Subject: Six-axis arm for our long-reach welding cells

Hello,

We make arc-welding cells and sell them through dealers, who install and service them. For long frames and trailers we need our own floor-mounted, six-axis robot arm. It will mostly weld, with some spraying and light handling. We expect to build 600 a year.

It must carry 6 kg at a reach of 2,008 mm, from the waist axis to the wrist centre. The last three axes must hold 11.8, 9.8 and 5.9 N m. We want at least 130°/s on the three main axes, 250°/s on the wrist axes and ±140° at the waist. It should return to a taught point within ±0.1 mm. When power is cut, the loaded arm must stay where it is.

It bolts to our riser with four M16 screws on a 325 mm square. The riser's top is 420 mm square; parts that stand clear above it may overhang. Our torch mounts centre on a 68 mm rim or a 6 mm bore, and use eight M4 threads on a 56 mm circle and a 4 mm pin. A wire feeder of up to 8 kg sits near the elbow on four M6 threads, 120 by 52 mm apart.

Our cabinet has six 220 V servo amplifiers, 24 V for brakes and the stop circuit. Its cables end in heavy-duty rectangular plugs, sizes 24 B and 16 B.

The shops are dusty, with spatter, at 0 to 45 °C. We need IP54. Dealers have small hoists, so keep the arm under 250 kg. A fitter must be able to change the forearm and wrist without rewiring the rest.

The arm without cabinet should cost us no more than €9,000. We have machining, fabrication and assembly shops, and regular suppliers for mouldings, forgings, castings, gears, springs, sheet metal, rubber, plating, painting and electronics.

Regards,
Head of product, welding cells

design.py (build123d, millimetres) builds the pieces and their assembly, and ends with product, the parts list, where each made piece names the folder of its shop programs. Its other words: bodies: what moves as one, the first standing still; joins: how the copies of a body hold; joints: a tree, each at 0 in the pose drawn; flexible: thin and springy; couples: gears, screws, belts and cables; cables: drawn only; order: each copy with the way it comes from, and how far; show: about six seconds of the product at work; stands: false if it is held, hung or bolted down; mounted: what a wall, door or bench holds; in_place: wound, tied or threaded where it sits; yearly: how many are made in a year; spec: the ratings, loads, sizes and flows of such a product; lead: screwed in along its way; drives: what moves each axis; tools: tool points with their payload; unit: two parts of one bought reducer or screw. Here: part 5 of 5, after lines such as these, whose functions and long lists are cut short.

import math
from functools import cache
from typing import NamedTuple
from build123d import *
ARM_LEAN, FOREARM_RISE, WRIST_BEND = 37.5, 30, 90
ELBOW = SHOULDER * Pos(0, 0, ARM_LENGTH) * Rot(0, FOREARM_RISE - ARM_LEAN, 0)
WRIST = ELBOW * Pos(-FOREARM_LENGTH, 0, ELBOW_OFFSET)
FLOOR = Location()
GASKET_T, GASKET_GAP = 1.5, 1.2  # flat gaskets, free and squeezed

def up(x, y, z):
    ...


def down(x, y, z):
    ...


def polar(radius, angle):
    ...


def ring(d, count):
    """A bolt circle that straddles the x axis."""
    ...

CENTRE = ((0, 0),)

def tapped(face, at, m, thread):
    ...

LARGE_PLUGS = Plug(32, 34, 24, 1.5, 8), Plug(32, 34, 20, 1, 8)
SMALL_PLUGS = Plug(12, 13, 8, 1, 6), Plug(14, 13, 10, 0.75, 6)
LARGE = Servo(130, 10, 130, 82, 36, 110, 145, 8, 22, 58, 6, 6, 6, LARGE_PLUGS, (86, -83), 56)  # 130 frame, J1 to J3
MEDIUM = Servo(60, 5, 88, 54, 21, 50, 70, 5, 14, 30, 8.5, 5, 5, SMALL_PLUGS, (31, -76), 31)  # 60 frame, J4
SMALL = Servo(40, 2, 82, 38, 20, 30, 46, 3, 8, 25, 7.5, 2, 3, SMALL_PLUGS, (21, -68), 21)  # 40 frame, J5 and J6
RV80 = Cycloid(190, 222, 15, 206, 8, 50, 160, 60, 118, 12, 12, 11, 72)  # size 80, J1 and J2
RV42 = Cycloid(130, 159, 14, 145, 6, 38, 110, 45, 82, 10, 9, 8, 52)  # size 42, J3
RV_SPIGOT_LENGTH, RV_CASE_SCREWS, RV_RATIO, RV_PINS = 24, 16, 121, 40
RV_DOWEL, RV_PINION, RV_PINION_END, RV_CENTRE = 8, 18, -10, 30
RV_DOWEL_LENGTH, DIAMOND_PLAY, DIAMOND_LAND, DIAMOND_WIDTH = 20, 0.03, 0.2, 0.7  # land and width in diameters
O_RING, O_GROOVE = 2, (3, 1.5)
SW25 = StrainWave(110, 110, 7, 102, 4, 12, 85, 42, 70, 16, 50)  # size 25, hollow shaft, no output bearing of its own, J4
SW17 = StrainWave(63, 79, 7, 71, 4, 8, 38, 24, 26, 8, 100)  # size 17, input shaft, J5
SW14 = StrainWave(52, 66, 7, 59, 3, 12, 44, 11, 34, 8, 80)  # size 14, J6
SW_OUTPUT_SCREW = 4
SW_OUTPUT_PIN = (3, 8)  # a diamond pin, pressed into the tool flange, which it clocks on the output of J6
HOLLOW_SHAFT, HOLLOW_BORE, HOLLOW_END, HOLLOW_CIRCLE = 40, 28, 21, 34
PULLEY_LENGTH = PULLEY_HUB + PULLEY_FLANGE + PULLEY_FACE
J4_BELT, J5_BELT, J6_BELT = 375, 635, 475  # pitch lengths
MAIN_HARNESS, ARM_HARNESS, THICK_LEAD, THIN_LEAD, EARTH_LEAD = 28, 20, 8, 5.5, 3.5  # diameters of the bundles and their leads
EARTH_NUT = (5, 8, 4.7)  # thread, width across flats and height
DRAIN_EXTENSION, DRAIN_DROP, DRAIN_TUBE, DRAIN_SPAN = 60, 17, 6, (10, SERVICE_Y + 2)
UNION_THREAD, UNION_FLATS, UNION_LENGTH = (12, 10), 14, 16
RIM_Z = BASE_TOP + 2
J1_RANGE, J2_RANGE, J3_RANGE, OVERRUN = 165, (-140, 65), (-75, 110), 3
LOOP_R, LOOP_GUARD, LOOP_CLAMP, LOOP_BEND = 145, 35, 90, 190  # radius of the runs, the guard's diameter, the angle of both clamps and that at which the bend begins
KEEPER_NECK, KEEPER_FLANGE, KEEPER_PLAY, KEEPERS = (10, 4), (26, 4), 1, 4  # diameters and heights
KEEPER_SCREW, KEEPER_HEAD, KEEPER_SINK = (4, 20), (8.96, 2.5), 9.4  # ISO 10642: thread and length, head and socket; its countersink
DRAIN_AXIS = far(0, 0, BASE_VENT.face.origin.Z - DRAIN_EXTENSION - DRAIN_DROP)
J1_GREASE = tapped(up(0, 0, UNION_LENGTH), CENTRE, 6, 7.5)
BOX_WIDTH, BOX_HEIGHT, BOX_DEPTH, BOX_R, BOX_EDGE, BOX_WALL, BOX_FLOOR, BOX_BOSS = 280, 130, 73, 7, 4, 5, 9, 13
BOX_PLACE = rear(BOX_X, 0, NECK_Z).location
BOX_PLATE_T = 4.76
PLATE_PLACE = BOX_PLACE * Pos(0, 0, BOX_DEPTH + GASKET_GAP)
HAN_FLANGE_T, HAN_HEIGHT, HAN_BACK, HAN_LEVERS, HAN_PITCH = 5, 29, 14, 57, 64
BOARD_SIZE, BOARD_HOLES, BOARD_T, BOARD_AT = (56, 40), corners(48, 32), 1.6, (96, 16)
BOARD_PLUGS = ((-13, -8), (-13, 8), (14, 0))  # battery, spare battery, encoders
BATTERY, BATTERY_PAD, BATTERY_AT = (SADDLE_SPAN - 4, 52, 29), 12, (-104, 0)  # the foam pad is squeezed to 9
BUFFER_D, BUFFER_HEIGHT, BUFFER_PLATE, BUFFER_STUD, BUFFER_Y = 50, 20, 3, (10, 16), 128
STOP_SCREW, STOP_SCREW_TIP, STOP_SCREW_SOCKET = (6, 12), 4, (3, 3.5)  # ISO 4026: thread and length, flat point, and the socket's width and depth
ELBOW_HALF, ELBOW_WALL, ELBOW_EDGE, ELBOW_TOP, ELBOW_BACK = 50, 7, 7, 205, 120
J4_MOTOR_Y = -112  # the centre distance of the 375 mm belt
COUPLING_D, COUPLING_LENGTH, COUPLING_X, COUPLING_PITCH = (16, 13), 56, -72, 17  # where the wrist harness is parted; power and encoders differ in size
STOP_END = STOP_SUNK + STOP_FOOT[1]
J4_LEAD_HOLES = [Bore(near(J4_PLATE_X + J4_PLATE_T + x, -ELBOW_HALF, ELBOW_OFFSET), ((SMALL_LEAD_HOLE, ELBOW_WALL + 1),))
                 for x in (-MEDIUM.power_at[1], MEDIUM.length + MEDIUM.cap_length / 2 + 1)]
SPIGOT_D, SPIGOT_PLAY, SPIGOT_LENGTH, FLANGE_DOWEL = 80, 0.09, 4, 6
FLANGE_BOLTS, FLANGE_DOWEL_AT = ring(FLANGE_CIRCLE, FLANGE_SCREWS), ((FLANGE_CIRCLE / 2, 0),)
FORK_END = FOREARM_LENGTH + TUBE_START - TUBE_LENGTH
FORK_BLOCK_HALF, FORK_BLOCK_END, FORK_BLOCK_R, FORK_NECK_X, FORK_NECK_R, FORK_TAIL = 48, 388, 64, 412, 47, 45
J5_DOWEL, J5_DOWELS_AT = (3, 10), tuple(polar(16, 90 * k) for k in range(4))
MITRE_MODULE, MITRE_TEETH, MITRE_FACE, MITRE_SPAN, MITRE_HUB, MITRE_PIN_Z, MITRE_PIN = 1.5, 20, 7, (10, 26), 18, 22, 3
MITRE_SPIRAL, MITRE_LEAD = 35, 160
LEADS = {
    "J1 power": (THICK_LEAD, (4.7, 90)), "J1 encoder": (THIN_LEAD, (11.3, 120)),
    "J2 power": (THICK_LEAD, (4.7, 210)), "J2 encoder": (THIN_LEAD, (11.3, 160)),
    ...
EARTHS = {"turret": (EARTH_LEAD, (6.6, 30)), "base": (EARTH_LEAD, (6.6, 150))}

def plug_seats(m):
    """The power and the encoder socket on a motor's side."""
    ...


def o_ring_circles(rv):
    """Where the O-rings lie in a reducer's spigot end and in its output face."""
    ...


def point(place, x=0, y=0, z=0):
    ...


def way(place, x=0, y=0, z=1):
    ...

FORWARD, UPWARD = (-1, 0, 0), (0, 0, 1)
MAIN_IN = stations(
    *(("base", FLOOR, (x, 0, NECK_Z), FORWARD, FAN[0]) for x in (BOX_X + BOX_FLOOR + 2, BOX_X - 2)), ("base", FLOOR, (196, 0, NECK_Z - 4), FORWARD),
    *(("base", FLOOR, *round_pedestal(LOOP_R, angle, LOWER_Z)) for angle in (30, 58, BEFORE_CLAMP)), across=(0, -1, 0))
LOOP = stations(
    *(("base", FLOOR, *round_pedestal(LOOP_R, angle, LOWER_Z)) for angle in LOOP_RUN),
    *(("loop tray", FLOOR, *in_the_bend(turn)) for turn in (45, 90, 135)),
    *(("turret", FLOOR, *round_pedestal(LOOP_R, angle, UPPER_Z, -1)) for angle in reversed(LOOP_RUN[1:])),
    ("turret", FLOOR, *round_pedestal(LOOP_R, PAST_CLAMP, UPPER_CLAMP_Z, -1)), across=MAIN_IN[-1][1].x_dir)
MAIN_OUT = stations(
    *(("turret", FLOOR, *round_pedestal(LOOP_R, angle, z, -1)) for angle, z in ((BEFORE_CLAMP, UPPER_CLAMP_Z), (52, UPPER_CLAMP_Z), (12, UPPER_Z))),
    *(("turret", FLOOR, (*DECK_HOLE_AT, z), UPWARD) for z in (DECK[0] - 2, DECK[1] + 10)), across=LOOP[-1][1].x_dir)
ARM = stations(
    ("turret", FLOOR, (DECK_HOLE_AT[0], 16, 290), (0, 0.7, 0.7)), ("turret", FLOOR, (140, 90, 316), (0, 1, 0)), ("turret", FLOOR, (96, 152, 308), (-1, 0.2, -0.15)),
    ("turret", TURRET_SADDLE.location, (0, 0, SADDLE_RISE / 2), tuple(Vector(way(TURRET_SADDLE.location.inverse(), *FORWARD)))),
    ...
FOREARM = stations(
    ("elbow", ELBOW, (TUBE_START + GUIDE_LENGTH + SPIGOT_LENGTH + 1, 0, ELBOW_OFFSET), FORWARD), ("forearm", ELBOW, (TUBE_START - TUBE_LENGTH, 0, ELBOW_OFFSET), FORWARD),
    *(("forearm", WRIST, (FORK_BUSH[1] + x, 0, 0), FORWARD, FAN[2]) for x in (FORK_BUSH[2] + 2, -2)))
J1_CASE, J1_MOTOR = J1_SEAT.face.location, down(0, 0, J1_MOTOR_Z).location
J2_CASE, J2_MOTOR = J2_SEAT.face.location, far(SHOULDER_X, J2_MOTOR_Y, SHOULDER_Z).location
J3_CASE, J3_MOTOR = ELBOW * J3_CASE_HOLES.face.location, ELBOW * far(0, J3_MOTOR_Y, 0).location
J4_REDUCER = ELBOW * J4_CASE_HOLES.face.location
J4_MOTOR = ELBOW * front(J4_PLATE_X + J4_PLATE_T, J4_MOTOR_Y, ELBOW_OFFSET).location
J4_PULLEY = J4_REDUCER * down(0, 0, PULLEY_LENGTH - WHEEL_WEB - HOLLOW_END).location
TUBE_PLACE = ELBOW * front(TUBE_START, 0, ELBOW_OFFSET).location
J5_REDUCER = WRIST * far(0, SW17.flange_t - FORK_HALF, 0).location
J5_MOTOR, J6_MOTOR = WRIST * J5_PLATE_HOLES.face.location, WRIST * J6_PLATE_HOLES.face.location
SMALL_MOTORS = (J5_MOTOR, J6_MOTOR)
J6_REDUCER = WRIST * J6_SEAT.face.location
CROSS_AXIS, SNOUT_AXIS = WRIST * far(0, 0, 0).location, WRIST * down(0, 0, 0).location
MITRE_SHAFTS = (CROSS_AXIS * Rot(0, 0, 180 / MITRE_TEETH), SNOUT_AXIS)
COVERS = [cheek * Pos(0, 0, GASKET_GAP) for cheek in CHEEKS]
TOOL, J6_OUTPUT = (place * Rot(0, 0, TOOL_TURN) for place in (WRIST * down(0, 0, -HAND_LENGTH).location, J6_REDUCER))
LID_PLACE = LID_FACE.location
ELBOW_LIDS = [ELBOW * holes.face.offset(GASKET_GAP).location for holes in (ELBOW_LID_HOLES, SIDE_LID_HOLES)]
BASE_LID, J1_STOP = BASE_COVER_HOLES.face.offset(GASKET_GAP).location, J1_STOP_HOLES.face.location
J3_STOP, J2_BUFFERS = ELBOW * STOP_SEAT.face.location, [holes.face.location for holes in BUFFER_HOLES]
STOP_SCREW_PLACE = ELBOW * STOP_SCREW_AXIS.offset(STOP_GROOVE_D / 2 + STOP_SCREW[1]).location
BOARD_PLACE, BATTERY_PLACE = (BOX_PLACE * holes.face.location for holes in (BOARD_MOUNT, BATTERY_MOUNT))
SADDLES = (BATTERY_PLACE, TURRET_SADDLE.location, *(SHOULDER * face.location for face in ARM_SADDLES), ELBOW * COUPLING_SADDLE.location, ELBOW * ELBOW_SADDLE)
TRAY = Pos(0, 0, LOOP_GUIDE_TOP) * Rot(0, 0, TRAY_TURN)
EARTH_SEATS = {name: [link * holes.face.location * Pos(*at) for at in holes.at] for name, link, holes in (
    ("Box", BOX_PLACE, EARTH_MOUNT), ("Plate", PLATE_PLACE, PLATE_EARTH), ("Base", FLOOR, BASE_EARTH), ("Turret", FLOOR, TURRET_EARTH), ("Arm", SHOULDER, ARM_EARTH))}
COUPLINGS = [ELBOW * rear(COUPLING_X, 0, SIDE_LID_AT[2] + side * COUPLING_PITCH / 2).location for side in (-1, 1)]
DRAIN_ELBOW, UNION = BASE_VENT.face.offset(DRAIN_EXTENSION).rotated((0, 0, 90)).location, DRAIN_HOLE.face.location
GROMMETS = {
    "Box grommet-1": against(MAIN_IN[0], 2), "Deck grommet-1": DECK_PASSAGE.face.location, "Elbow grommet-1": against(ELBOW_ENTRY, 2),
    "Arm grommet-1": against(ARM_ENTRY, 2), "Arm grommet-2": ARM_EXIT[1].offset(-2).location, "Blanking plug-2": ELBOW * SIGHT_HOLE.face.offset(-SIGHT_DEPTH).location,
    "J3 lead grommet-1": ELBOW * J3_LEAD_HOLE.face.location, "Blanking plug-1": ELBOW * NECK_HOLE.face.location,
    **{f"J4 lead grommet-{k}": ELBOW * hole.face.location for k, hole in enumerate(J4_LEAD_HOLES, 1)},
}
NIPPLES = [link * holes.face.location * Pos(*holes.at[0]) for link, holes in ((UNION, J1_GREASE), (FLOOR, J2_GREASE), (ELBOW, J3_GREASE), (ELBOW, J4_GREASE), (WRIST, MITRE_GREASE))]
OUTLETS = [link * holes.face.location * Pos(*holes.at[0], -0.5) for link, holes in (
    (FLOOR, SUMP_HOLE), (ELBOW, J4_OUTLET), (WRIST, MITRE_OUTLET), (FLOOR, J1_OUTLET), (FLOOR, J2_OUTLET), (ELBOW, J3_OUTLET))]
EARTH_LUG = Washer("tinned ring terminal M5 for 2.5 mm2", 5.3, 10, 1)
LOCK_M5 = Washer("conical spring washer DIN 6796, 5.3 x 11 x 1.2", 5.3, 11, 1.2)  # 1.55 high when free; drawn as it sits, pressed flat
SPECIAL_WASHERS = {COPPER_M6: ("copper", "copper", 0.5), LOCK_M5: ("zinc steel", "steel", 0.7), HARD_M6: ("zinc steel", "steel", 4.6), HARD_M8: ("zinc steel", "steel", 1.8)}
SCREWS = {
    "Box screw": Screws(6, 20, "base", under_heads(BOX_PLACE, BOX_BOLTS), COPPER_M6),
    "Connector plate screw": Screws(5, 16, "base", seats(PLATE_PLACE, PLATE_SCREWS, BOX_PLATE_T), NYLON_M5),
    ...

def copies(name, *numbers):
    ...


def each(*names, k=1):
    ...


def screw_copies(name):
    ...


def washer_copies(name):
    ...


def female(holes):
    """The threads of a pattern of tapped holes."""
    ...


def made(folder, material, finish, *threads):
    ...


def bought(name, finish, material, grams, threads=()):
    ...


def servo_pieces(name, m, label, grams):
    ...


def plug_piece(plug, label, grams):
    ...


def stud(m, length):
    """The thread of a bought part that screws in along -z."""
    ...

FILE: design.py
def cycloid_pieces(name, rv, label, grams):
    output = female(tapped(up(0, 0, rv.length), ring(rv.output_circle, rv.output_count), rv.output_screw, 1.7 * rv.output_screw))
    parts = (("case", 0.33, ()), ("carrier", 0.38, output), ("main bearing", 0.03, ()), ("cycloid disc", 0.075, ()), ("crank", 0.018, ()), ("input gear", 0.025, ()))
    rings = {f"{name} {side} O-ring": {"bought": f"ORING {d - O_RING:g}x{O_RING}"} for side, d in zip(("case", "output"), o_ring_circles(rv))}
    return {**{f"{name} {part}": bought(label, "blackened steel" if part == "case" else "steel", "steel", round(grams * share), threads) for part, share, threads in parts}, **rings}


def strain_wave_pieces(name, sw, fixed, moving, label, grams, shaft=(), finish="steel"):
    output = female(tapped(up(0, 0, sw.length), ring(sw.output_circle, sw.output_count), SW_OUTPUT_SCREW, 9))
    parts = [(fixed, finish, 0.4, ()), (moving, "steel", 0.3, output), ("wave generator", "steel", 0.18, shaft), ("crossed-roller bearing", "steel", 0.12, ())][:3 if sw is SW25 else 4]
    grams /= sum(part[2] for part in parts)
    return {f"{name} {part}": bought(label, look, "steel", round(grams * share), threads) for part, look, share, threads in parts}


def servo(name, k=1):
    """The parts of a motor that stand still."""
    return each(*(f"{name} {part}" for part in ("frame", "stator", "brake", "encoder")), k=k) + copies(f"{name} bearing", 2 * k - 1, 2 * k)


def case(name, k=1):
    return copies(f"{name} case", k) + copies(f"{name} main bearing", 2 * k - 1, 2 * k)


def carrier(name, k=1):
    return copies(f"{name} carrier", k) + copies(f"{name} cycloid disc", 2 * k - 1, 2 * k) + copies(f"{name} crank", 3 * k - 2, 3 * k - 1, 3 * k)


def strain_wave(name):
    return each(*(f"{name} {part}" for part in ("circular spline", "flexspline", "wave generator", "crossed-roller bearing")))


def put(names, place=FLOOR, travel=60, side=(0, 0, 1)):
    """A step in which parts come in along an axis of place."""
    return {"put": [names] if isinstance(names, str) else names, "from": way(place, *side), "travel": travel}


def screw_in(name):
    group = SCREWS[name]
    return put(screw_copies(name), group.seats[0], group.length + 5)


def washer_and_screw(name):
    return [put(washer_copies(name), SCREWS[name].seats[0], 10), screw_in(name)]


def screw_in_from_the_side(name):
    """Washers and screws behind a forearm flange are brought in radially, then run down with a long straight bit; that of the tube's passes through its other flange."""
    seats, length = SCREWS[name].seats, SCREWS[name].length + 2
    return [*(put(copy, seat, 30, tuple(Vector(at).normalized())) for copy, seat, at in zip(washer_copies(name), seats, FLANGE_BOLTS)),
            *({"put": [copy], "path": [way(seat, z=length), way(seat, *at, 0)]} for copy, seat, at in zip(screw_copies(name), seats, FLANGE_BOLTS))]


def lug_copies(name):
    return copies(f"{name} earth lug", *range(1, len(EARTH_SEATS[name]) + 1))


def earth_point(name, screw):
    return [put(lug_copies(name), EARTH_SEATS[name][0], 10), *washer_and_screw(screw)]


def group(name, steps, place, travel, side=(0, 0, 1)):
    return [{"group": name, "steps": steps}, put(f"@{name}", place, travel, side)]


BACK, ALONG_X, ALONG_Y = (0, 0, -1), (1, 0, 0), (0, 1, 0)
MITRE_GEARS = each("Mitre gear", "Left mitre gear")


def large_drive(joint, k, name, n, place, motor):
    """Reducer, motor and their seals, screws and plugs at J1, J2 or J3. The input gear is screwed to the motor on the bench."""
    geared = [{"put": servo("Large motor", k) + copies("Large motor rotor", k)}, put(f"{name} input gear-{n}", motor, 60), screw_in(f"{joint} gear screw"), put(f"Motor O-ring-{k}", motor, 80)]
    return [
        put(f"{name} case O-ring-{n}", place, 70),
        put(case(name, n) + carrier(name, n), place, 130),
        screw_in(f"{joint} case screw"),
        put(f"Outlet plug-{k + 3}", OUTLETS[k + 2], 15),
        *([put(f"Grease nipple-{k}", NIPPLES[k - 1], 20)] if k > 1 else []),
        *group(f"{joint} motor", geared, motor, 480 if k == 1 else 120, BACK),
        screw_in(f"{joint} motor screw"),
        put(each("Large plug", "Large encoder plug", k=k), motor, 15, ALONG_X),
        put(f"{name} output O-ring-{n}", place, 20),
        put(f"Output dowel-{k}", place, 20),
    ]


def mitre_unit(k):
    """A mitre shaft in its bearing housing. Each bearing is pressed on by its inner ring, with the shaft stood on its collar."""
    axis = MITRE_SHAFTS[k - 1]
    return [
        {"put": copies("Mitre shaft", k)},
        put(each("Shaft bearing inner", "Shaft bearing outer", k=2 * k - 1), axis, 55),
        put(f"Bearing housing-{k}", axis, 55),
        put(each("Shaft bearing inner", "Shaft bearing outer", k=2 * k), axis, 30),
        put(MITRE_GEARS[k - 1], axis, 25, BACK),
        put(f"Mitre pin-{k}", axis, 25, ALONG_Y),
        put(f"Key-{k}", axis, 10, ALONG_X),
        put(f"Housing shim-{k}", axis, 50, BACK),
    ]


def clamp(bush, strap, screw, travel=40):
    """A bush, the saddle or stirrup over it, and its screws."""
    return [*(put(copy, SCREWS[screw].seats[0], travel) for copy in (bush, strap)), screw_in(screw)]


def wrist_drive(k, driven_screw):
    """Motor, pulleys and belt of J5 or J6. The belt slides on before the washers do."""
    joint, place, pulleys = f"J{k + 4}", SMALL_MOTORS[k - 1], (k, k + 2)
    motor = [{"put": servo("Wrist motor", k) + copies("Wrist motor rotor", k)}, put(f"Wrist motor plate-{k}", place, 30), screw_in(f"{joint} motor screw"),
             put(each("Small plug", "Small encoder plug", k=k + 1), place, 10, ALONG_X)]
    return [*group(f"{joint} motor", motor, place, 130), *washer_and_screw(f"{joint} plate screw"), put(copies("Wrist pulley", *pulleys), place, 25),
            put(f"{joint} belt-1", place, 20), put(copies("Wrist pulley washer", *pulleys), place, 10), screw_in(f"{joint} rotor screw"), screw_in(driven_screw)]


def close(cover, k, place, screw):
    return [put(f"{cover} gasket-{k}", place, 30), put(f"{cover} cover-{k}", place, 40), screw_in(screw)]


def hinge(name, on, moves, place, limits=None, axis=(0, 0, 1)):
    return {"name": name, "type": "hinge", "on": on, "moves": moves, "at": point(place), "axis": way(place, *axis), **({"range": limits} if limits else {})}


# The A356 castings are used as cast, and are sized for its yield of 90 MPa: screws that carry a link engage two diameters or more in them.
BLUE, IRON, CAST_ALUMINIUM, ALUMINIUM, STEEL = "#1480f0 paint", "ductile iron", "aluminium A356", "aluminium 6061-T6", "mild steel S235"
ELBOW_BEND = FOREARM_RISE - ARM_LEAN

ELBOW_GROMMETS = [*each("Elbow grommet", "J3 lead grommet"), *copies("Blanking plug", 1, 2), *copies("J4 lead grommet", 1, 2)]
J4_GEAR_SET, J4_RINGS = each("J4 circular spline", "J4 flexspline", "J4 wave generator"), each("J4 bearing inner", "J4 crossed-roller bearing")
J5_DOWELS = copies("J5 dowel", *range(1, len(J5_DOWELS_AT) + 1))
TRAY_KEEPERS, KEEPER_SCREWS, KEEPER_NUTS = (copies(name, *range(1, KEEPERS + 1)) for name in ("Tray keeper", "Keeper screw", "Keeper nut"))
BODIES = {
    "base": [*carrier("RV80", 1), "RV80 output O-ring-1", "Output dowel-1"],
    "turret": [*each("Turret", "Turret plate", "Deck grommet", "Arm harness bush"), *each("Saddle", "Loop clamp", "Main harness bush", "Grease nipple", k=2),
               *copies("Outlet plug", 1, 4, 5), *lug_copies("Turret"),
               *servo("Large motor", 1), *servo("Large motor", 2), *case("RV80", 1), *case("RV80", 2), *copies("J2 buffer", 1, 2), *copies("J2 buffer stud", 1, 2),
               *copies("Large plug", 1, 2), *copies("Large encoder plug", 1, 2), *copies("Motor O-ring", 1, 2), *copies("RV80 case O-ring", 1, 2)],
    "upper arm": ["Upper arm-1", *lug_copies("Arm"), *copies("Saddle", 3, 4), *copies("Arm harness bush", 2, 3), *copies("Arm grommet", 1, 2), *carrier("RV80", 2), *carrier("RV42"),
                  "RV80 output O-ring-2", "RV42 output O-ring-1", *copies("Output dowel", 2, 3)],
    "elbow": [*each("Elbow housing", "Coupling bush", "RV42 case O-ring", "J4 motor plate", "J4 belt", "J4 flexspline", "J4 crossed-roller bearing", "Bearing cap", "J4 seal", "Stop pin", "Stop buffer",
                    "Stop set screw", "Elbow bracket", "Wrist coupling", "Encoder coupling", "Small plug", "Small encoder plug"), *ELBOW_GROMMETS,
              *copies("Elbow cover", 1, 2), *copies("Elbow gasket", 1, 2), *copies("Saddle", 5, 6), "Arm harness bush-4", *copies("Grease nipple", 3, 4), *copies("Outlet plug", 2, 6),
              *each("Motor O-ring", "Large plug", "Large encoder plug", k=3), *servo("Large motor", 3), *case("RV42"), *servo("J4 motor")],
    "forearm": [*each("J4 circular spline", "Bearing sleeve", "J4 bearing inner", "Hub shim", "Forearm hub", "Cable guide", "Forearm tube", "Wrist fork", "J5 belt", "J6 belt", "J5 circular spline",
                      "J5 crossed-roller bearing", "Bearing housing", "Housing shim", "Idle bearing inner", "Fork bush"), *copies("Flange dowel", 1, 2), *copies("Fork cover", 1, 2),
                *copies("Fork gasket", 1, 2), *copies("Wrist motor plate", 1, 2), *copies("Shaft bearing outer", 1, 2), *servo("Wrist motor", 1), *servo("Wrist motor", 2),
                *copies("Small plug", 2, 3), *copies("Small encoder plug", 2, 3)],
    "wrist": [*each("Wrist body", "J5 flexspline", "Idle bearing outer", "Snap ring", "J6 circular spline", "J6 crossed-roller bearing"), *each("Bearing housing", "Housing shim", k=2),
              *copies("Shaft bearing outer", 3, 4), "Grease nipple-5", "Outlet plug-3", "J5 clamp ring-1", *J5_DOWELS],
    "flange": each("J6 flexspline", "Tool flange", "Tool dowel"),
    "J1 rotor": each("Large motor rotor", "RV80 input gear"),
    "J2 rotor": each("Large motor rotor", "RV80 input gear", k=2),
    "J3 rotor": ["Large motor rotor-3", "RV42 input gear-1"],
    "J4 input": each("J4 wave generator", "J4 pulley"),
    "J4 rotor": each("J4 motor rotor", "J4 motor pulley", "J4 pulley washer"),
    "J5 input": ["J5 wave generator-1", *each("Wrist pulley", "Wrist pulley washer", k=3)],
    "J5 rotor": each("Wrist motor rotor", "Wrist pulley", "Wrist pulley washer"),
    "J6 input": [*each("J6 wave generator", "Left mitre gear"), *each("Mitre shaft", "Mitre pin", "Key", k=2), *copies("Shaft bearing inner", 3, 4)],
    "cross shaft": [*each("Mitre shaft", "Mitre gear", "Mitre pin", "Key"), *copies("Shaft bearing inner", 1, 2), *each("Wrist pulley", "Wrist pulley washer", k=4)],
    "J6 rotor": each("Wrist motor rotor", "Wrist pulley", "Wrist pulley washer", k=2),

    "loop tray": ["Loop tray-1", *TRAY_KEEPERS, *KEEPER_SCREWS, *KEEPER_NUTS],
}


def strand(harness, radius, angle):
    """The way of one lead that lies at that place in the harness."""
    return [[body, point(plane.location, *polar(radius * fan, angle)), way(plane.location)] for body, plane, fan in harness]


def through(body, frame, *points):
    return [[body, point(frame, *at), way(frame, *heading)] for at, heading in points]


def plug_entry(body, motor, m, k, side):
    """Where a lead enters the side of a motor's power (0) or encoder (1) plug; side is across the plug, in the motor's frame."""
    seat, side = plug_seats(m)[k].origin, Vector(side).normalized()
    return through(body, motor, (tuple(seat + Vector(m.plugs[k].length * 0.7, 0, 0) + side * m.plugs[k].d / 2), tuple(-side)))


def coupling_end(name, end):
    """Where a wrist lead meets the front (0) or the back (1) of the power or the signal coupling."""
    return through("elbow", COUPLINGS["encoder" in name], ((3 if "J5" in name else -3, 0, end * COUPLING_LENGTH), BACK))


def j4_lead(k):
    x, y, z = J4_LEAD_HOLES[k].face.origin
    plug = J4_MOTOR_Y + MEDIUM.encoder_at + MEDIUM.plugs[k].length
    return through("elbow", ELBOW, ((x + 24, -20, z - 6 * k), (-1, -0.2, 0)), ((x, y + ELBOW_WALL, z), (0, -1, 0)), ((x, plug, z), (0, -1, 0)))


# Each lead's way from the end of its harness to its plug
ENDS = {
    "J1 power": through("turret", FLOOR, ((132, -38, 306), (-0.4, -0.5, 0.75))) + plug_entry("turret", J1_MOTOR, LARGE, 0, (0, 1, 0)),
    "J1 encoder": through("turret", FLOOR, ((128, 36, 340), (-0.3, 0.35, 1)), ((96, 50, 392), (-0.7, -0.2, 0.7))) + plug_entry("turret", J1_MOTOR, LARGE, 1, (0, -1, 0)),
    "J2 power": through("turret", FLOOR, ((122, -56, 292), (-0.5, -0.8, 0.2)), ((40, -88, 296), FORWARD), ((-78, -98, 400), UPWARD)) + plug_entry("turret", J2_MOTOR, LARGE, 0, (0, 1, 0)),
    "J2 encoder": through("turret", FLOOR, ((120, -56, 280), (-0.5, -0.8, 0.1)), ((30, -88, 282), FORWARD), ((-92, -100, 384), (-0.1, -0.3, 1))) + plug_entry("turret", J2_MOTOR, LARGE, 1, (0, 1, 0)),
    "J3 power": through("elbow", ELBOW, *(((80, y - ELBOW_HALF, 97), (0, -1, 0)) for y in (ELBOW_WALL, -2))) + plug_entry("elbow", J3_MOTOR, LARGE, 0, (0, -1, 0)),
    "J3 encoder": through("elbow", ELBOW, *(((80, y - ELBOW_HALF, 107), (0, -1, 0)) for y in (ELBOW_WALL, -2)), ((80, -146, 84), (0, -0.8, -0.6))) + plug_entry("elbow", J3_MOTOR, LARGE, 1, (0, -1, 0)),
    "J4 power": j4_lead(0),
    "J4 encoder": j4_lead(1),
    "J5 power": through("forearm", WRIST, ((330, 12, -29), FORWARD)) + plug_entry("forearm", J5_MOTOR, SMALL, 0, (0, -1, 0)),
    "J5 encoder": through("forearm", WRIST, ((326, 20, 24), FORWARD)) + plug_entry("forearm", J5_MOTOR, SMALL, 1, (0, 0.8, 0.6)),
    "J6 power": through("forearm", WRIST, ((320, -12, -30), FORWARD), ((244, -15, -31), FORWARD)) + plug_entry("forearm", J6_MOTOR, SMALL, 0, (0, 1, 0)),
    "J6 encoder": through("forearm", WRIST, ((320, -14, 28), FORWARD), ((244, -20, 28), FORWARD)) + plug_entry("forearm", J6_MOTOR, SMALL, 1, (0, -0.8, 0.6)),
}
PINS_Z = BOX_DEPTH + 2 * GASKET_GAP + BOX_PLATE_T - HAN_BACK


def service_loop(name):
    """From a lead's pins round one half of the box, so that the plate can be drawn off and the battery changed."""
    axis, half = int(name[1]) - 1, BOX_PLACE * Rot(0, 0, 180 * ("encoder" in name))
    radius, z = 24 + 8.5 * (axis % 3), 42 - 9 * (axis // 3)
    loop = [((polar(radius, angle)[0] - 30, polar(radius, angle)[1] + 4, z), (*polar(1, angle + 90), 0)) for angle in (110, 180, 250)]
    return through("base", half, ((31 - 9 * axis, HAN_PITCH / 2, PINS_Z), BACK), *loop)


def main_harness(lead):
    """From the box through the J1 loop to the turret's deck."""
    return strand(MAIN_IN + LOOP + MAIN_OUT, *lead[1])


def leads(name):
    """From the power or the signal socket to a motor's plug; those of the wrist are parted at the elbow."""
    d, _, *places = LEADS[name]
    run = service_loop(name) + main_harness(LEADS[name]) + (strand(ARM, *places[0]) if places else [])
    ways = [run + coupling_end(name, 1), coupling_end(name, 0) + strand(FOREARM, *places[1]) + ENDS[name]] if places[1:] else [run + ENDS[name]]
    return [{"d": d, "finish": "black rubber", "through": points} for points in ways]


def lug(body, seat, angle, leaving=False):
    """Where an earth lead meets its ring terminal, from that side."""
    return through(body, seat, ((*polar(EARTH_LUG.d / 2, angle), 2), (*polar(1 if leaving else -1, angle), 0)))


BESIDE_ARM_HARNESS = ((ARM_HARNESS + EARTH_LEAD) / 2, 0)
TO_TURRET, TO_BASE, TO_PLATE, FROM_SOCKET = EARTH_SEATS["Box"]
EARTH_LEADS = [
    through("base", BOX_PLACE, ((46, HAN_PITCH / 2, PINS_Z), BACK), ((84, 44, 50), ALONG_X), ((124, 14, 40), (0, -1, -0.5))) + lug("base", FROM_SOCKET, 80),
    lug("base", TO_PLATE, -50, True) + through("base", BOX_PLACE, ((122, -44, 42), (0, 0.4, 1)), ((124, 20, 58), (-0.2, 1, 0.3))) + lug("base", EARTH_SEATS["Plate"][0], -90),
    lug("base", TO_BASE, 130, True) + through("base", BOX_PLACE, ((28, 2, 28), FORWARD)) + strand(MAIN_IN[:-1], *EARTHS["base"][1]) + lug("base", EARTH_SEATS["Base"][0], -110),
    lug("base", TO_TURRET, 170, True) + through("base", BOX_PLACE, ((10, -8, 28), (-1, 0.6, 0))) + main_harness(EARTHS["turret"]) + strand(ARM[:3], *BESIDE_ARM_HARNESS)
    + lug("turret", EARTH_SEATS["Turret"][0], -90),
    lug("turret", EARTH_SEATS["Turret"][1], 90, True) + strand(ARM[4:7], *BESIDE_ARM_HARNESS) + lug("upper arm", EARTH_SEATS["Arm"][0], 90),
]


# Supply rails. All come from the control cabinet, which is left out and holds their breakers and fuses, by the two sockets at the base:
# - motor power: one amplifier an axis, 220 V three-phase; J1 to J3 10 A (30 A for 3 s) on 1.5 mm2, J4 2.8 A (8.4 A), J5 and J6 1.1 A (3.3 A) on 0.5 mm2;
#   power socket (nine 40 A poles for J1 to J3, 21 of 10 A for the rest), then each axis's power lead (U, V, W, earth and the brake pair)
# - brakes: 24 V from the cabinet's brake relays, 0.8 A each at J1 to J3, 0.3 A each at J4 to J6; in the power leads
# - encoders: 5 V, 0.1 A each, with the serial pair to the amplifier, which also reports the motor's heat; signal socket (24 poles and 6 screens), then each axis's encoder lead
# - encoder memory: 3.6 V, under 1 mA, from the battery pack by the board's diode and 100 mA fuse to the back of the signal socket, and on as a third pair in each encoder lead
# - earth, 2.5 mm2: from the power socket to the box; from the box to connector plate, base and turret, and on from the turret to the upper arm. Each end of each
#   lead has its own lug, spring washer and screw on a bare boss (IEC 60204-1). Each motor frame is earthed in its power lead, which earths elbow and fork
# The stop button on the pendant opens the cabinet's two contactors and the brake relays: the drives are cut and the brakes close.
CABLES = [
    *(lead for name in LEADS for lead in leads(name)),
    {"d": LOOP_GUARD, "finish": "black plastic", "through": strand(LOOP, 0, 0)},  # the coiled guard round the J1 loop, from bush to bush
    {"d": MAIN_HARNESS + 1, "finish": "black plastic", "through": strand(MAIN_OUT[:-2], 0, 0)},  # a braided sleeve, tied on where the leads pass over the tray
    *({"d": 1.5, "finish": finish, "through": through("base", BOX_PLACE, ((BATTERY_AT[0] + BATTERY[1] / 2, -8 - y, 23), ALONG_X), ((-40, -44 - y, 21), ALONG_X), ((50, -44 - y, 21), ALONG_X), ((83 + y, -26, 32), ALONG_Y))
       + through("base", BOARD_PLACE, ((BOARD_PLUGS[0][0] + y, BOARD_PLUGS[0][1], BOARD_T), BACK))} for y, finish in ((-1.25, "red plastic"), (1.25, "black plastic"))),
    {"d": 3, "finish": "black plastic", "through": through("base", BOARD_PLACE, ((*BOARD_PLUGS[2], BOARD_T), UPWARD))
     + through("base", BOX_PLACE, ((116, -6, 52), (0, -1, 0.2)), ((70, -36, 52), FORWARD), ((34, -HAN_PITCH / 2, PINS_Z), UPWARD))},
    *({"d": EARTH_LEAD, "finish": "green plastic", "through": points} for points in EARTH_LEADS),
]

product = {
    "name": "Six-axis welding robot arm",
    "yearly": 600,
    "pieces": {
        "Base": made("base", IRON, BLUE),
        "Base cover": made("elbow_cover", ALUMINIUM, BLUE),
        "Base gasket": made("elbow_gasket", "rubber NBR", "black rubber"),
        "J1 stop": made("j1_stop", STEEL, "zinc steel"),
        "Slide ring": made("slide_ring", "PP", "white plastic"),
        "Loop guide": made("loop_guide", "steel DC01", "zinc steel"),
        "Loop guide foot": made("loop_guide_foot", STEEL, "zinc steel"),
        "Loop guide collar": made("loop_guide_collar", STEEL, "zinc steel"),
        "Loop tray": made("loop_tray", "PP", "white plastic"),
        "Tray keeper": made("tray_keeper", "acetal (POM)", "white plastic"),
        "Loop clamp": made("loop_clamp", STEEL, "zinc steel"),
        "Stop pin": made("stop_pin", STEEL, "blackened steel"),
        "Elbow bracket": made("elbow_bracket", STEEL, "zinc steel"),
        "Neck gasket": made("neck_gasket", "rubber NBR", "black rubber"),
        "Connector box": made("connector_box", CAST_ALUMINIUM, BLUE),
        "Connector gasket": made("connector_gasket", "rubber NBR", "black rubber"),
        "Connector plate": made("connector_plate", STEEL, BLUE),
        "Battery board": made("battery_board", "FR4", "green plastic"),
        "Saddle": made("saddle", "steel DC01", "zinc steel"),
        "Turret": made("turret", IRON, BLUE),
        "Turret plate": made("turret_plate", ALUMINIUM, BLUE),
        "Upper arm": made("upper_arm", CAST_ALUMINIUM, BLUE),
        "Elbow housing": made("elbow", CAST_ALUMINIUM, BLUE),
        "Elbow cover": made("elbow_cover", ALUMINIUM, BLUE),
        "Elbow gasket": made("elbow_gasket", "rubber NBR", "black rubber"),
        "J4 motor plate": made("j4_motor_plate", STEEL, BLUE),
        "J4 motor pulley": made("j4_motor_pulley", ALUMINIUM, "aluminium"),
        "J4 pulley washer": made("j4_pulley_washer", "steel DC01", "zinc steel"),
        "J4 pulley": made("j4_pulley", ALUMINIUM, "aluminium"),
        "Bearing sleeve": made("bearing_sleeve", "steel C45", "blackened steel"),
        "Bearing cap": made("bearing_cap", "steel C45", BLUE),
        "Hub shim": made("hub_shim", "steel DC01", "steel"),
        "Forearm hub": made("forearm_hub", ALUMINIUM, BLUE),
        "Cable guide": made("cable_guide", "acetal (POM)", "white plastic"),
        "Forearm tube": made("forearm_tube", CAST_ALUMINIUM, BLUE),
        "Wrist fork": made("wrist_fork", CAST_ALUMINIUM, BLUE),
        "Fork cover": made("fork_cover", CAST_ALUMINIUM, BLUE),
        "Fork gasket": made("fork_gasket", "rubber NBR", "black rubber"),
        "Wrist motor plate": made("wrist_motor_plate", STEEL, "zinc steel"),
        "Wrist pulley": made("wrist_pulley", ALUMINIUM, "aluminium"),
        "Wrist pulley washer": made("wrist_pulley_washer", "steel DC01", "zinc steel"),
        "Wrist body": made("wrist_body", CAST_ALUMINIUM, BLUE),
        "J5 clamp ring": made("j5_clamp_ring", "steel C45", "blackened steel"),
        "Bearing housing": made("bearing_housing", "steel C45", "blackened steel"),
        "Housing shim": made("housing_shim", "stainless steel 304", "stainless steel"),
        "Mitre shaft": made("mitre_shaft", "alloy steel 42CrMo4", "steel"),
        "Tool flange": made("tool_flange", "stainless steel 303", "stainless steel"),
        **servo_pieces("Large motor", LARGE, "AC servo motor, 130 frame, 220 V 2.4 kW, 7.7 N m, 3000 rpm, with 24 V 16 N m brake and absolute encoder", 8500),
        **servo_pieces("J4 motor", MEDIUM, "AC servo motor, 60 frame, 220 V 400 W, 1.27 N m, 5000 rpm, with 24 V 1.3 N m brake and absolute encoder", 1500),
        **servo_pieces("Wrist motor", SMALL, "AC servo motor, 40 frame, 220 V 100 W, 0.32 N m, 6000 rpm, with 24 V 0.32 N m brake and absolute encoder", 650),
        **cycloid_pieces("RV80", RV80, "two-stage cycloidal reducer, size 80, ratio 121, 784 N m, with input gear", 13100),
        **cycloid_pieces("RV42", RV42, "two-stage cycloidal reducer, size 42, ratio 121, 412 N m, with input gear", 6000),
        **strain_wave_pieces("J4", SW25, "flexspline", "circular spline", "strain wave reducer, size 25, ratio 50, gear set on a hollow shaft with its two sealed bearings", 1100,
                             female(tapped(down(0, 0, -HOLLOW_END), ring(HOLLOW_CIRCLE, 4), 3, 8))),
        **strain_wave_pieces("J5", SW17, "circular spline", "flexspline", "strain wave reducer, size 17, ratio 100, input shaft", 600,
                             female(tapped(down(0, 0, 0.5 - SW17.flange_t - PULLEY_LENGTH), CENTRE, 3, 8))),
        **strain_wave_pieces("J6", SW14, "circular spline", "flexspline", "strain wave reducer, size 14, ratio 80, keyed hub", 450, finish=BLUE),
        **{f"{joint} belt": bought(f"toothed belt HTD {length}-5M-9", "black rubber", "rubber", length // 20) for joint, length in (("J4", J4_BELT), ("J5", J5_BELT), ("J6", J6_BELT))},
        **{f"Shaft bearing {side}": {"bought": "BEARING 6900"} for side in ("inner", "outer")},  # the sealed kind with the wider clearance, 2RS C3
        **{name: bought("crossed-roller bearing SX011818, 90 x 115 x 13, preloaded, static axial load 96 kN", "steel", "steel", 160) for name in ("J4 bearing inner", "J4 crossed-roller bearing")},
        **{f"Idle bearing {side}": bought("sealed ball bearing 6807-2RS, 35 x 47 x 7", "steel", "steel", 14) for side in ("inner", "outer")},
        "Snap ring": {**bought("snap ring for bores SB 47, a circlip without lugs, 2.3 x 1.5", "blackened steel", "spring steel", 3.6), "flexible": True},
        **{name: bought(f"spiral mitre gear, {hand} hand, module 1.5, 20 teeth, hardened, bore 8", "blackened steel", "steel", 35) for name, hand in (("Mitre gear", "right"), ("Left mitre gear", "left"))},
        "Mitre pin": {"bought": f"ISO2338 {MITRE_PIN}x{MITRE_HUB}"},
        "Key": bought("parallel key DIN 6885 A 2 x 2 x 12", "steel", "steel", 0.4),
        "Output dowel": bought(f"diamond locating pin {RV_DOWEL} x {RV_DOWEL_LENGTH}, hardened and ground, shank p6, head e7", "steel", "steel", 6),
        "Flange dowel": {"bought": f"ISO2338 {FLANGE_DOWEL}x16"},
        "J5 dowel": {"bought": f"ISO2338 {J5_DOWEL[0]}x{J5_DOWEL[1]}"},
        "Tool dowel": bought(f"diamond locating pin {SW_OUTPUT_PIN[0]} x {SW_OUTPUT_PIN[1]}, hardened and ground, shank p6, head d7", "steel", "steel", 0.4),
        "Motor O-ring": {"bought": f"ORING {LARGE.pilot}x{O_RING}"},
        "J4 seal": bought("rotary lip seal 95 x 110 x 8, NBR", "black rubber", "rubber NBR", 25),
        **{name: bought(label, "black rubber", "rubber NBR", grams) for name, label, grams in (
            ("Box grommet", "split cable entry seal 56, fourteen holes", 22), ("Deck grommet", "split cable grommet 44 x 28", 18), ("Arm grommet", "split cable entry seal 56, eight holes", 50),
            ("Elbow grommet", "split cable entry seal 44, eight holes", 18), ("J3 lead grommet", "split cable entry seal 44, two holes", 20), ("J4 lead grommet", "split cable grommet 16 x 5.5", 3),
            ("Blanking plug", "blanking plug 32", 11), ("Coupling bush", "split cable bush for 16 and 13 mm, NBR", 18))},
        "Fork bush": bought("split sponge-rubber cable bush 76 x 20, four holes", "black foam", "foam", 14),
        "Stop set screw": {"bought": f"ISO4026 M{STOP_SCREW[0]}x{STOP_SCREW[1]}", "finish": "blackened steel"},  # it goes in with thread locker
        "Stop buffer": bought("polyurethane spring 40 x 20 x 17, 95 Shore A", "black plastic", "TPU", 19),
        **{name: bought("polyurethane stop buffer 50 x 20 with M10 stud, 95 Shore A", finish, material, grams, threads) for name, finish, material, grams, threads in (
            ("J2 buffer stud", "zinc steel", "steel", 56, stud(*BUFFER_STUD)), ("J2 buffer", "black plastic", "TPU", 40, ()))},
        "Slide tape": bought("self-adhesive UHMW-PE slide tape 130 x 0.5, 718 long", "white plastic", "plastic", 44),
        "Drain extension": bought("grease line extension M6 x 60", "zinc steel", "steel", 35, stud(6, 6) + female(tapped(up(0, 0, DRAIN_EXTENSION), CENTRE, 6, 8))),
        "Drain elbow": bought("swivel push-in elbow M6 for 6 mm tube, with its sealing ring", "zinc steel", "brass", 22, stud(6, 6)),
        "Drain tube": bought("nylon tube 6 x 4, 183 long", "black plastic", "PA12", 3),
        "Filling union": bought("screw-in bulkhead union M12, push-in for 6 mm tube to M6 female", "zinc steel", "brass", 26, stud(*UNION_THREAD) + female(J1_GREASE)),
        "Wrist coupling": bought("keyed push-pull cable plug and socket, size 16, 12 poles, 250 V 5 A", "chrome", "brass", 45),
        "Encoder coupling": bought("keyed push-pull cable plug and socket, size 13, 14 poles, screened, 50 V 2 A", "chrome", "brass", 30),
        "Grease nipple": bought("grease nipple DIN 71412 A M6", "zinc steel", "steel", 3, stud(6, 5.5)),
        "Outlet plug": bought("taper screw plug DIN 906 M6", "blackened steel", "steel", 1.5, stud(6, 8)),
        "Large plug": plug_piece(LARGE_PLUGS[0], "keyed circular power plug, angled, M24, 7 poles, 500 V 46 A, IP67", 70),
        "Large encoder plug": plug_piece(LARGE_PLUGS[1], "keyed circular signal plug, angled, M20, 12 poles, screened, 50 V 5 A, IP67", 65),
        "Small plug": plug_piece(SMALL_PLUGS[0], "keyed miniature servo plug, angled, M8, 6 poles, 250 V 5 A (10 A for 3 s), IP67", 6),
        "Small encoder plug": plug_piece(SMALL_PLUGS[1], "keyed miniature signal plug, angled, M10, 9 poles, screened, 50 V 1 A, IP67", 7),
        "Power socket": bought("heavy-duty modular panel socket, size 24 B, two levers, 9 poles 690 V 40 A, 24 poles 250 V 10 A and earth, IP65", "grey paint", "aluminium", 380),
        "Signal socket": bought("heavy-duty panel socket, size 16 B, two levers, 40 poles, screened, 50 V 5 A, IP65", "grey paint", "aluminium", 240),
        **{f"{name} earth lug": bought(EARTH_LUG.name, "zinc steel", "copper", 0.5) for name in EARTH_SEATS},
        "Plate lock washer": bought(LOCK_M5.name, *SPECIAL_WASHERS[LOCK_M5]),
        "Plate earth nut": {"bought": f"ISO4032 M{EARTH_NUT[0]}", "finish": "zinc steel"},
        "Keeper screw": {"bought": f"ISO10642 M{KEEPER_SCREW[0]}x{KEEPER_SCREW[1]}", "finish": "blackened steel"},
        "Keeper nut": {"bought": f"ISO10511 M{KEEPER_SCREW[0]}", "finish": "zinc steel"},  # its nylon insert locks it; it is only nipped up
        "Power socket gasket": bought("flange gasket for a size 24 B panel socket, NBR", "black rubber", "rubber NBR", 5),
        "Socket gasket": bought("flange gasket for a size 16 B panel socket, NBR", "black rubber", "rubber NBR", 4),
        "Battery pad": bought("self-adhesive foam pad 24 x 48 x 12", "black foam", "foam", 2),
        "Main harness bush": bought(f"split cable bush for {MAIN_HARNESS} mm, NBR", "black rubber", "rubber NBR", 12),
        "Arm harness bush": bought(f"split cable bush for {ARM_HARNESS} mm, NBR", "black rubber", "rubber NBR", 18),
        "Battery pack": bought("primary lithium battery pack 3.6 V, four ER14505 cells with fuse, lead and keyed plug", "purple plastic", "plastic", 80),
        **{name: {"bought": f"ISO4762 M{s.m}x{s.length}", "finish": "blackened steel"} for name, s in SCREWS.items()},
        **{name.replace("screw", "washer"): bought(s.washer.name, *SPECIAL_WASHERS[s.washer]) if s.washer in SPECIAL_WASHERS else {"bought": s.washer.name}
           for name, s in SCREWS.items() if s.washer},
    },
    "bodies": {body: names + [c for name, s in SCREWS.items() if s.body == body for c in screw_copies(name) + washer_copies(name)] for body, names in BODIES.items()},
    "joins": [
        ["Stop pin-1", "Elbow housing-1", "press"], ["Stop buffer-1", "Stop pin-1", "press"], ["Slide tape-1", "Base-1", "glue"], ["Loop guide-1", "Loop guide foot-1", "weld"],
        ["Loop guide collar-1", "Loop guide-1", "weld"],  # TIG stitches along the top edge; they and the shell's seam are dressed flush
        ["Drain tube-1", "Drain elbow-1", "press"], ["Drain tube-1", "Filling union-1", "press"],  # the collets of push-in fittings grip the tube
        *([f"Output dowel-{k}", into, "press"] for k, into in enumerate(("RV80 carrier-1", "RV80 carrier-2", "RV42 carrier-1"), 1)),
        ["Flange dowel-1", "Forearm hub-1", "press"], ["Flange dowel-2", "Forearm tube-1", "press"], ["Tool dowel-1", "Tool flange-1", "press"],
        *([copy, "Wrist body-1", "press"] for copy in J5_DOWELS), ["J4 crossed-roller bearing-1", "Elbow housing-1", "press"],
        ["Box grommet-1", "Connector box-1", "press"], ["Deck grommet-1", "Turret-1", "press"], *([copy, "Elbow housing-1", "press"] for copy in ELBOW_GROMMETS),
        ["Fork bush-1", "Wrist fork-1", "press"], *([copy, "Coupling bush-1", "press"] for copy in each("Wrist coupling", "Encoder coupling")),
        *([copy, "Upper arm-1", "press"] for copy in copies("Arm grommet", 1, 2)), ["J4 bearing inner-1", "Bearing sleeve-1", "press"],
        ["Battery pad-1", "Connector box-1", "glue"], ["J4 seal-1", "Bearing cap-1", "press"], ["Idle bearing outer-1", "Wrist body-1", "press"], ["Snap ring-1", "Wrist body-1", "snap"],
        *([f"Shaft bearing inner-{k}", f"Mitre shaft-{(k + 1) // 2}", "press"] for k in range(1, 5)),
        *([f"Mitre pin-{k}", f"Mitre shaft-{k}", "press"] for k in (1, 2)),
    ],
    "joints": [
        hinge("J1", "base", "turret", Pos(0, 0, RIM_Z), [-J1_RANGE, J1_RANGE]),
        hinge("J2", "turret", "upper arm", J2_CASE, [end - ARM_LEAN for end in J2_RANGE]),
        hinge("J3", "upper arm", "elbow", J3_CASE, [end - ELBOW_BEND for end in J3_RANGE]),
        hinge("J4", "elbow", "forearm", J4_REDUCER, [-180, 180]),
        hinge("J5", "forearm", "wrist", CROSS_AXIS, [WRIST_BEND - 115, WRIST_BEND + 115]),
        hinge("J6", "wrist", "flange", J6_REDUCER, [-360, 360]),
        hinge("J1 rotor", "turret", "J1 rotor", J1_MOTOR, axis=BACK),
        hinge("J2 rotor", "turret", "J2 rotor", J2_MOTOR),
        hinge("J3 rotor", "elbow", "J3 rotor", J3_MOTOR),
        hinge("J4 input", "elbow", "J4 input", J4_REDUCER),
        hinge("J4 rotor", "elbow", "J4 rotor", J4_MOTOR),
        hinge("J5 input", "forearm", "J5 input", J5_REDUCER),
        hinge("J5 rotor", "forearm", "J5 rotor", J5_MOTOR, axis=BACK),
        hinge("J6 input", "wrist", "J6 input", SNOUT_AXIS * Pos(0, 0, 44)),
        # The cross shaft's bearings are in the fork. Its turn is counted from the wrist body, where it meshes, so the belt's couple leaves out J5's own turn
        hinge("cross shaft", "wrist", "cross shaft", CROSS_AXIS * Pos(0, 0, 44)),
        hinge("J6 rotor", "forearm", "J6 rotor", J6_MOTOR),
        hinge("loop tray", "base", "loop tray", TRAY, [-J1_RANGE / 2, J1_RANGE / 2]),
    ],
    "couples": [
        {"follows": "J1 rotor", "drive": "J1", "ratio": -RV_RATIO, "between": ["RV80 input gear-1", "RV80 crank-1"], "unit": True},
        {"follows": "J2 rotor", "drive": "J2", "ratio": RV_RATIO, "between": ["RV80 input gear-2", "RV80 crank-4"], "unit": True},
        {"follows": "J3 rotor", "drive": "J3", "ratio": -RV_RATIO, "between": ["RV42 input gear-1", "RV42 crank-1"], "unit": True},
        {"follows": "J4 input", "drive": "J4", "ratio": SW25.ratio + 1, "between": ["J4 wave generator-1", "J4 circular spline-1"], "unit": True},
        {"follows": "J4 rotor", "drive": "J4 input", "between": ["J4 motor pulley-1", "J4 pulley-1"], "belt": "J4 belt-1"},
        {"follows": "J5 input", "drive": "J5", "ratio": -SW17.ratio, "between": ["J5 wave generator-1", "J5 flexspline-1"], "unit": True},
        {"follows": "J5 rotor", "drive": "J5 input", "between": ["Wrist pulley-1", "Wrist pulley-3"], "belt": "J5 belt-1"},
        {"follows": "J6 input", "drive": "J6", "ratio": -SW14.ratio, "between": ["J6 wave generator-1", "J6 flexspline-1"], "unit": True},
        {"follows": "cross shaft", "drive": "J6 input", "ratio": -1, "between": MITRE_GEARS},
        {"follows": "J6 rotor", "drive": "cross shaft", "between": ["Wrist pulley-2", "Wrist pulley-4"], "belt": "J6 belt-1"},
        {"follows": "loop tray", "drive": "J1", "ratio": 0.5, "cable": True},
    ],
    # Each rating is the lesser of the reducer's and of motor torque x ratio x efficiency (0.8 cycloidal, 0.7 strain wave).
    "drives": [
        {"joint": "J1", "by": each("Large motor stator", "Large motor rotor"), "rated": 745, "peak": 1960, "speed": 148, "brake": True},
        {"joint": "J2", "by": each("Large motor stator", "Large motor rotor", k=2), "rated": 745, "peak": 1960, "speed": 148, "brake": True},
        {"joint": "J3", "by": each("Large motor stator", "Large motor rotor", k=3), "rated": 412, "peak": 1029, "speed": 148, "brake": True},
        {"joint": "J4", "by": each("J4 motor stator", "J4 motor rotor"), "rated": 39, "peak": 98, "speed": 280, "brake": True},
        {"joint": "J5", "by": each("Wrist motor stator", "Wrist motor rotor"), "rated": 22, "peak": 54, "speed": 340, "brake": True},
        {"joint": "J6", "by": each("Wrist motor stator", "Wrist motor rotor", k=2), "rated": 7.8, "peak": 23, "speed": 360, "brake": True, "with": "J5"},
    ],
    "tools": [{"on": "Tool flange-1", "at": point(TOOL), "payload_kg": 6}],
    "cables": CABLES,
    "order": [
        {"put": ["Base-1"]},
        put("Slide ring-1", travel=150), put("Slide tape-1", travel=140),
        *earth_point("Base", "Base earth screw"), *clamp("Main harness bush-1", "Loop clamp-1", "Base clamp screw", 160),
        *group("loop guide", [
            {"put": ["Loop guide foot-1"]}, put("Loop guide-1", travel=10), put("Loop guide collar-1", travel=10),
            put("Loop tray-1"), put(KEEPER_SCREWS, travel=25), put(TRAY_KEEPERS, FLOOR, 20, BACK), put(KEEPER_NUTS, FLOOR, 10, BACK),
        ], FLOOR, 150),
        screw_in("Loop guide screw"),
        *group("turret", [
            {"put": ["Turret-1"]},
            put("Deck grommet-1", travel=60), put("Outlet plug-1", OUTLETS[0], 15),
            *(put(each("J2 buffer stud", "J2 buffer", k=k), J2_BUFFERS[k - 1], 25) for k in (1, 2)),
            *large_drive("J1", 1, "RV80", 1, J1_CASE, J1_MOTOR),
            *clamp("Main harness bush-2", "Loop clamp-2", "Turret clamp screw", 70),
        ], FLOOR, 110),
        screw_in("J1 output screw"),
        put("Drain extension-1", DRAIN_ELBOW, 100), put("Drain elbow-1", DRAIN_ELBOW, 40), put("Drain tube-1", DRAIN_AXIS.location, 200),
        put("Filling union-1", UNION, 20), put("Grease nipple-1", UNION, 20),
        {"put": ["J1 stop-1"], "path": [[0, 0, -15], [0, 45, 0]]}, screw_in("J1 stop screw"),
        *close("Base", 1, BASE_LID, "Base cover screw"),
        *large_drive("J2", 2, "RV80", 2, J2_CASE, J2_MOTOR),
        put("Upper arm-1", J2_CASE, 100), *washer_and_screw("J2 output screw"),
        *(put(copy, GROMMETS[copy], 25) for copy in copies("Arm grommet", 1, 2)),

        *group("elbow", [
            {"put": ["Elbow housing-1"]},
            *(put(copy, GROMMETS[copy], 20) for copy in ELBOW_GROMMETS if copy != "Blanking plug-2"),
            put("Stop pin-1", J3_STOP, STOP_END + 5), put("Stop set screw-1", STOP_SCREW_PLACE, 20), put("Stop buffer-1", J3_STOP, 25),
            put("Grease nipple-4", NIPPLES[3], 20), put("Outlet plug-2", OUTLETS[1], 15),
            *group("J4 reducer", [{"put": J4_GEAR_SET}, put("J4 pulley-1", J4_PULLEY, 20), screw_in("J4 pulley screw")], J4_REDUCER, 100),
            screw_in("J4 case screw"),
            *group("J4 bearing", [{"put": ["Bearing sleeve-1"]}, put(J4_RINGS, J4_REDUCER, 25)], J4_REDUCER, 30),
            *group("J4 cap", [{"put": ["Bearing cap-1"]}, put("J4 seal-1", J4_REDUCER, 15)], J4_REDUCER, 15), screw_in("J4 cap screw"),
            {"put": ["J4 belt-1"], "in_place": "threaded"},  # an endless belt, bent in through the side window, laid on its pulley and held open through the sight hole
            *group("J4 motor", [
                {"put": servo("J4 motor") + ["J4 motor rotor-1"]},
                put("J4 motor plate-1", J4_MOTOR, 30), screw_in("J4 motor screw"),
                put("J4 motor pulley-1", J4_MOTOR, 25), put("J4 pulley washer-1", J4_MOTOR, 10), screw_in("J4 shaft screw"),
                put(each("Small plug", "Small encoder plug"), J4_MOTOR, 10, ALONG_X),
            ], J4_MOTOR, 60, BACK),
            *washer_and_screw("J4 plate screw"),
            put("Blanking plug-2", GROMMETS["Blanking plug-2"], 30),
            *large_drive("J3", 3, "RV42", 1, J3_CASE, J3_MOTOR),
            put("Elbow bracket-1", J3_CASE, 30), screw_in("Bracket screw"),
            *group("couplings", [{"put": ["Coupling bush-1"]}, put(each("Wrist coupling", "Encoder coupling"), COUPLINGS[0], 40)], SADDLES[4], 90),
            put("Saddle-5", SADDLES[4], 90), screw_in("Coupling saddle screw"),
        ], J3_CASE, 80, BACK),
        *washer_and_screw("J3 output screw"), *washer_and_screw("Arm vent screw"),
        put("Hub shim-1", TUBE_PLACE, 40), put("Forearm hub-1", TUBE_PLACE, 40), screw_in("J4 output screw"),
        put("Cable guide-1", TUBE_PLACE, 120), screw_in("Guide screw"), put("Flange dowel-1", TUBE_PLACE, 20),
        put("Forearm tube-1", TUBE_PLACE, 30), *screw_in_from_the_side("Tube screw"), put("Flange dowel-2", TUBE_PLACE, 20),
        *group("wrist", [
            {"put": ["Wrist fork-1"]},
            *group("wrist body", [{"put": ["Wrist body-1"]}, put(J5_DOWELS, CROSS_AXIS, 25, BACK),  # on an anvil that stands in the gear room
                                  put("J5 clamp ring-1", CROSS_AXIS, 70), put(each("Idle bearing inner", "Idle bearing outer"), CROSS_AXIS, 20), put("Snap ring-1", CROSS_AXIS, 10),
                                  put("Grease nipple-5", NIPPLES[4], 20), put("Outlet plug-3", OUTLETS[2], 15)], WRIST, 120, (-1, 0, 0)),
            put(strain_wave("J5"), J5_REDUCER, 50, BACK), screw_in("J5 case screw"), screw_in("J5 output screw"),
            *group("snout shaft", mitre_unit(2), SNOUT_AXIS, 120), screw_in("Snout housing screw"),
            {"group": "cross shaft", "steps": mitre_unit(1)},  # it is turned as its spiral teeth find their mesh
            {"put": ["@cross shaft"], "path": [way(CROSS_AXIS, z=6), way(CROSS_AXIS, z=64)], "lead": MITRE_LEAD, "at": point(CROSS_AXIS)}, screw_in("Cross housing screw"),
            put(strain_wave("J6"), SNOUT_AXIS, 70), screw_in("J6 case screw"),
            *group("tool flange", [{"put": ["Tool flange-1"]}, put("Tool dowel-1", TOOL, 10, BACK)], TOOL, 20), screw_in("Tool flange screw"),
            *wrist_drive(1, "J5 input screw"), *wrist_drive(2, "Cross shaft screw"),
            put("Fork bush-1", WRIST, FORK_END - FORK_BLOCK_END, ALONG_X),
        ], TUBE_PLACE, 40),
        *screw_in_from_the_side("Fork screw"),
        *close("Fork", 1, COVERS[0], "Near cover screw"), *close("Fork", 2, COVERS[1], "Far cover screw"),
        put(copies("Arm harness bush", 1, 2, 3), J2_CASE, 40), put(copies("Saddle", 2, 3, 4), J2_CASE, 40), screw_in("Turret saddle screw"), screw_in("Arm saddle screw"),
        *earth_point("Turret", "Turret earth screw"), *earth_point("Arm", "Arm earth screw"), *clamp("Arm harness bush-4", "Saddle-6", "Bracket saddle screw"),
        *close("Elbow", 1, ELBOW_LIDS[0], "Rear cover screw"),
        *({"put": [copy], "path": [way(ELBOW, 0, 7, 0), way(ELBOW, z=50), way(ELBOW, 0, 30, 0)]} for copy in each("Elbow gasket", "Elbow cover", k=2)), screw_in("Side cover screw"),
        put("Turret plate-1", LID_PLACE, 20), screw_in("Turret plate screw"),
        put("Neck gasket-1", BOX_PLACE, 10), put("Connector box-1", BOX_PLACE, 30), *washer_and_screw("Box screw"), put("Box grommet-1", BOX_PLACE, 80),
        put("Battery board-1", BOX_PLACE, 70), screw_in("Board screw"), *earth_point("Box", "Earth screw"),
        put("Battery pad-1", BOX_PLACE, 70), put("Battery pack-1", BOX_PLACE, 70), put("Saddle-1", BOX_PLACE, 70), screw_in("Battery screw"),
        put("Connector gasket-1", BOX_PLACE, 10),
        *group("connector plate", [
            {"put": ["Connector plate-1"]}, put(each("Power socket gasket", "Socket gasket"), PLATE_PLACE, 10),
            put("Power socket-1", PLATE_PLACE, 25), put("Signal socket-1", PLATE_PLACE, 25), *washer_and_screw("Socket screw"), *washer_and_screw("Plate earth screw"),
            *(put(copy, EARTH_SEATS["Plate"][0], 15) for copy in each("Plate earth lug", "Plate lock washer", "Plate earth nut")),
        ], PLATE_PLACE, 60),
        *washer_and_screw("Connector plate screw"),
    ],
    "show": [
        {"move": {"J1": 50, "J2": -45, "J3": -5, "J5": 20}, "seconds": 1.4},
        {"move": {"J2": -72, "J3": 8, "J4": 35, "J5": 45, "J6": -180}, "seconds": 1.1},
        {"move": {"J1": -15, "J4": -35, "J6": 190}, "seconds": 2.2, "steady": True},
        {"move": {"J2": -35, "J3": 20, "J4": 0, "J5": 100}, "seconds": 0.9},
        {"move": {"J1": 0, "J2": 0, "J3": 0, "J5": 0, "J6": 0}, "seconds": 1.1},
    ],
    "stands": False,
    "mounted": ["Base-1"],
    "spec": {
        "grams": 212000,
        "ip": 54,  # box, upper arm, elbow, forearm, motors and plugs are sealed (machined joints with liquid gasket); base drum and turret are drained ducts
        "loads": [{"on": "Tool flange-1", "newtons": 60, "way": [0, 0, -1]}, {"joint": "J4", "newton_metres": 11.8}, {"joint": "J5", "newton_metres": 9.8}, {"joint": "J6", "newton_metres": 5.9}],
    },
}
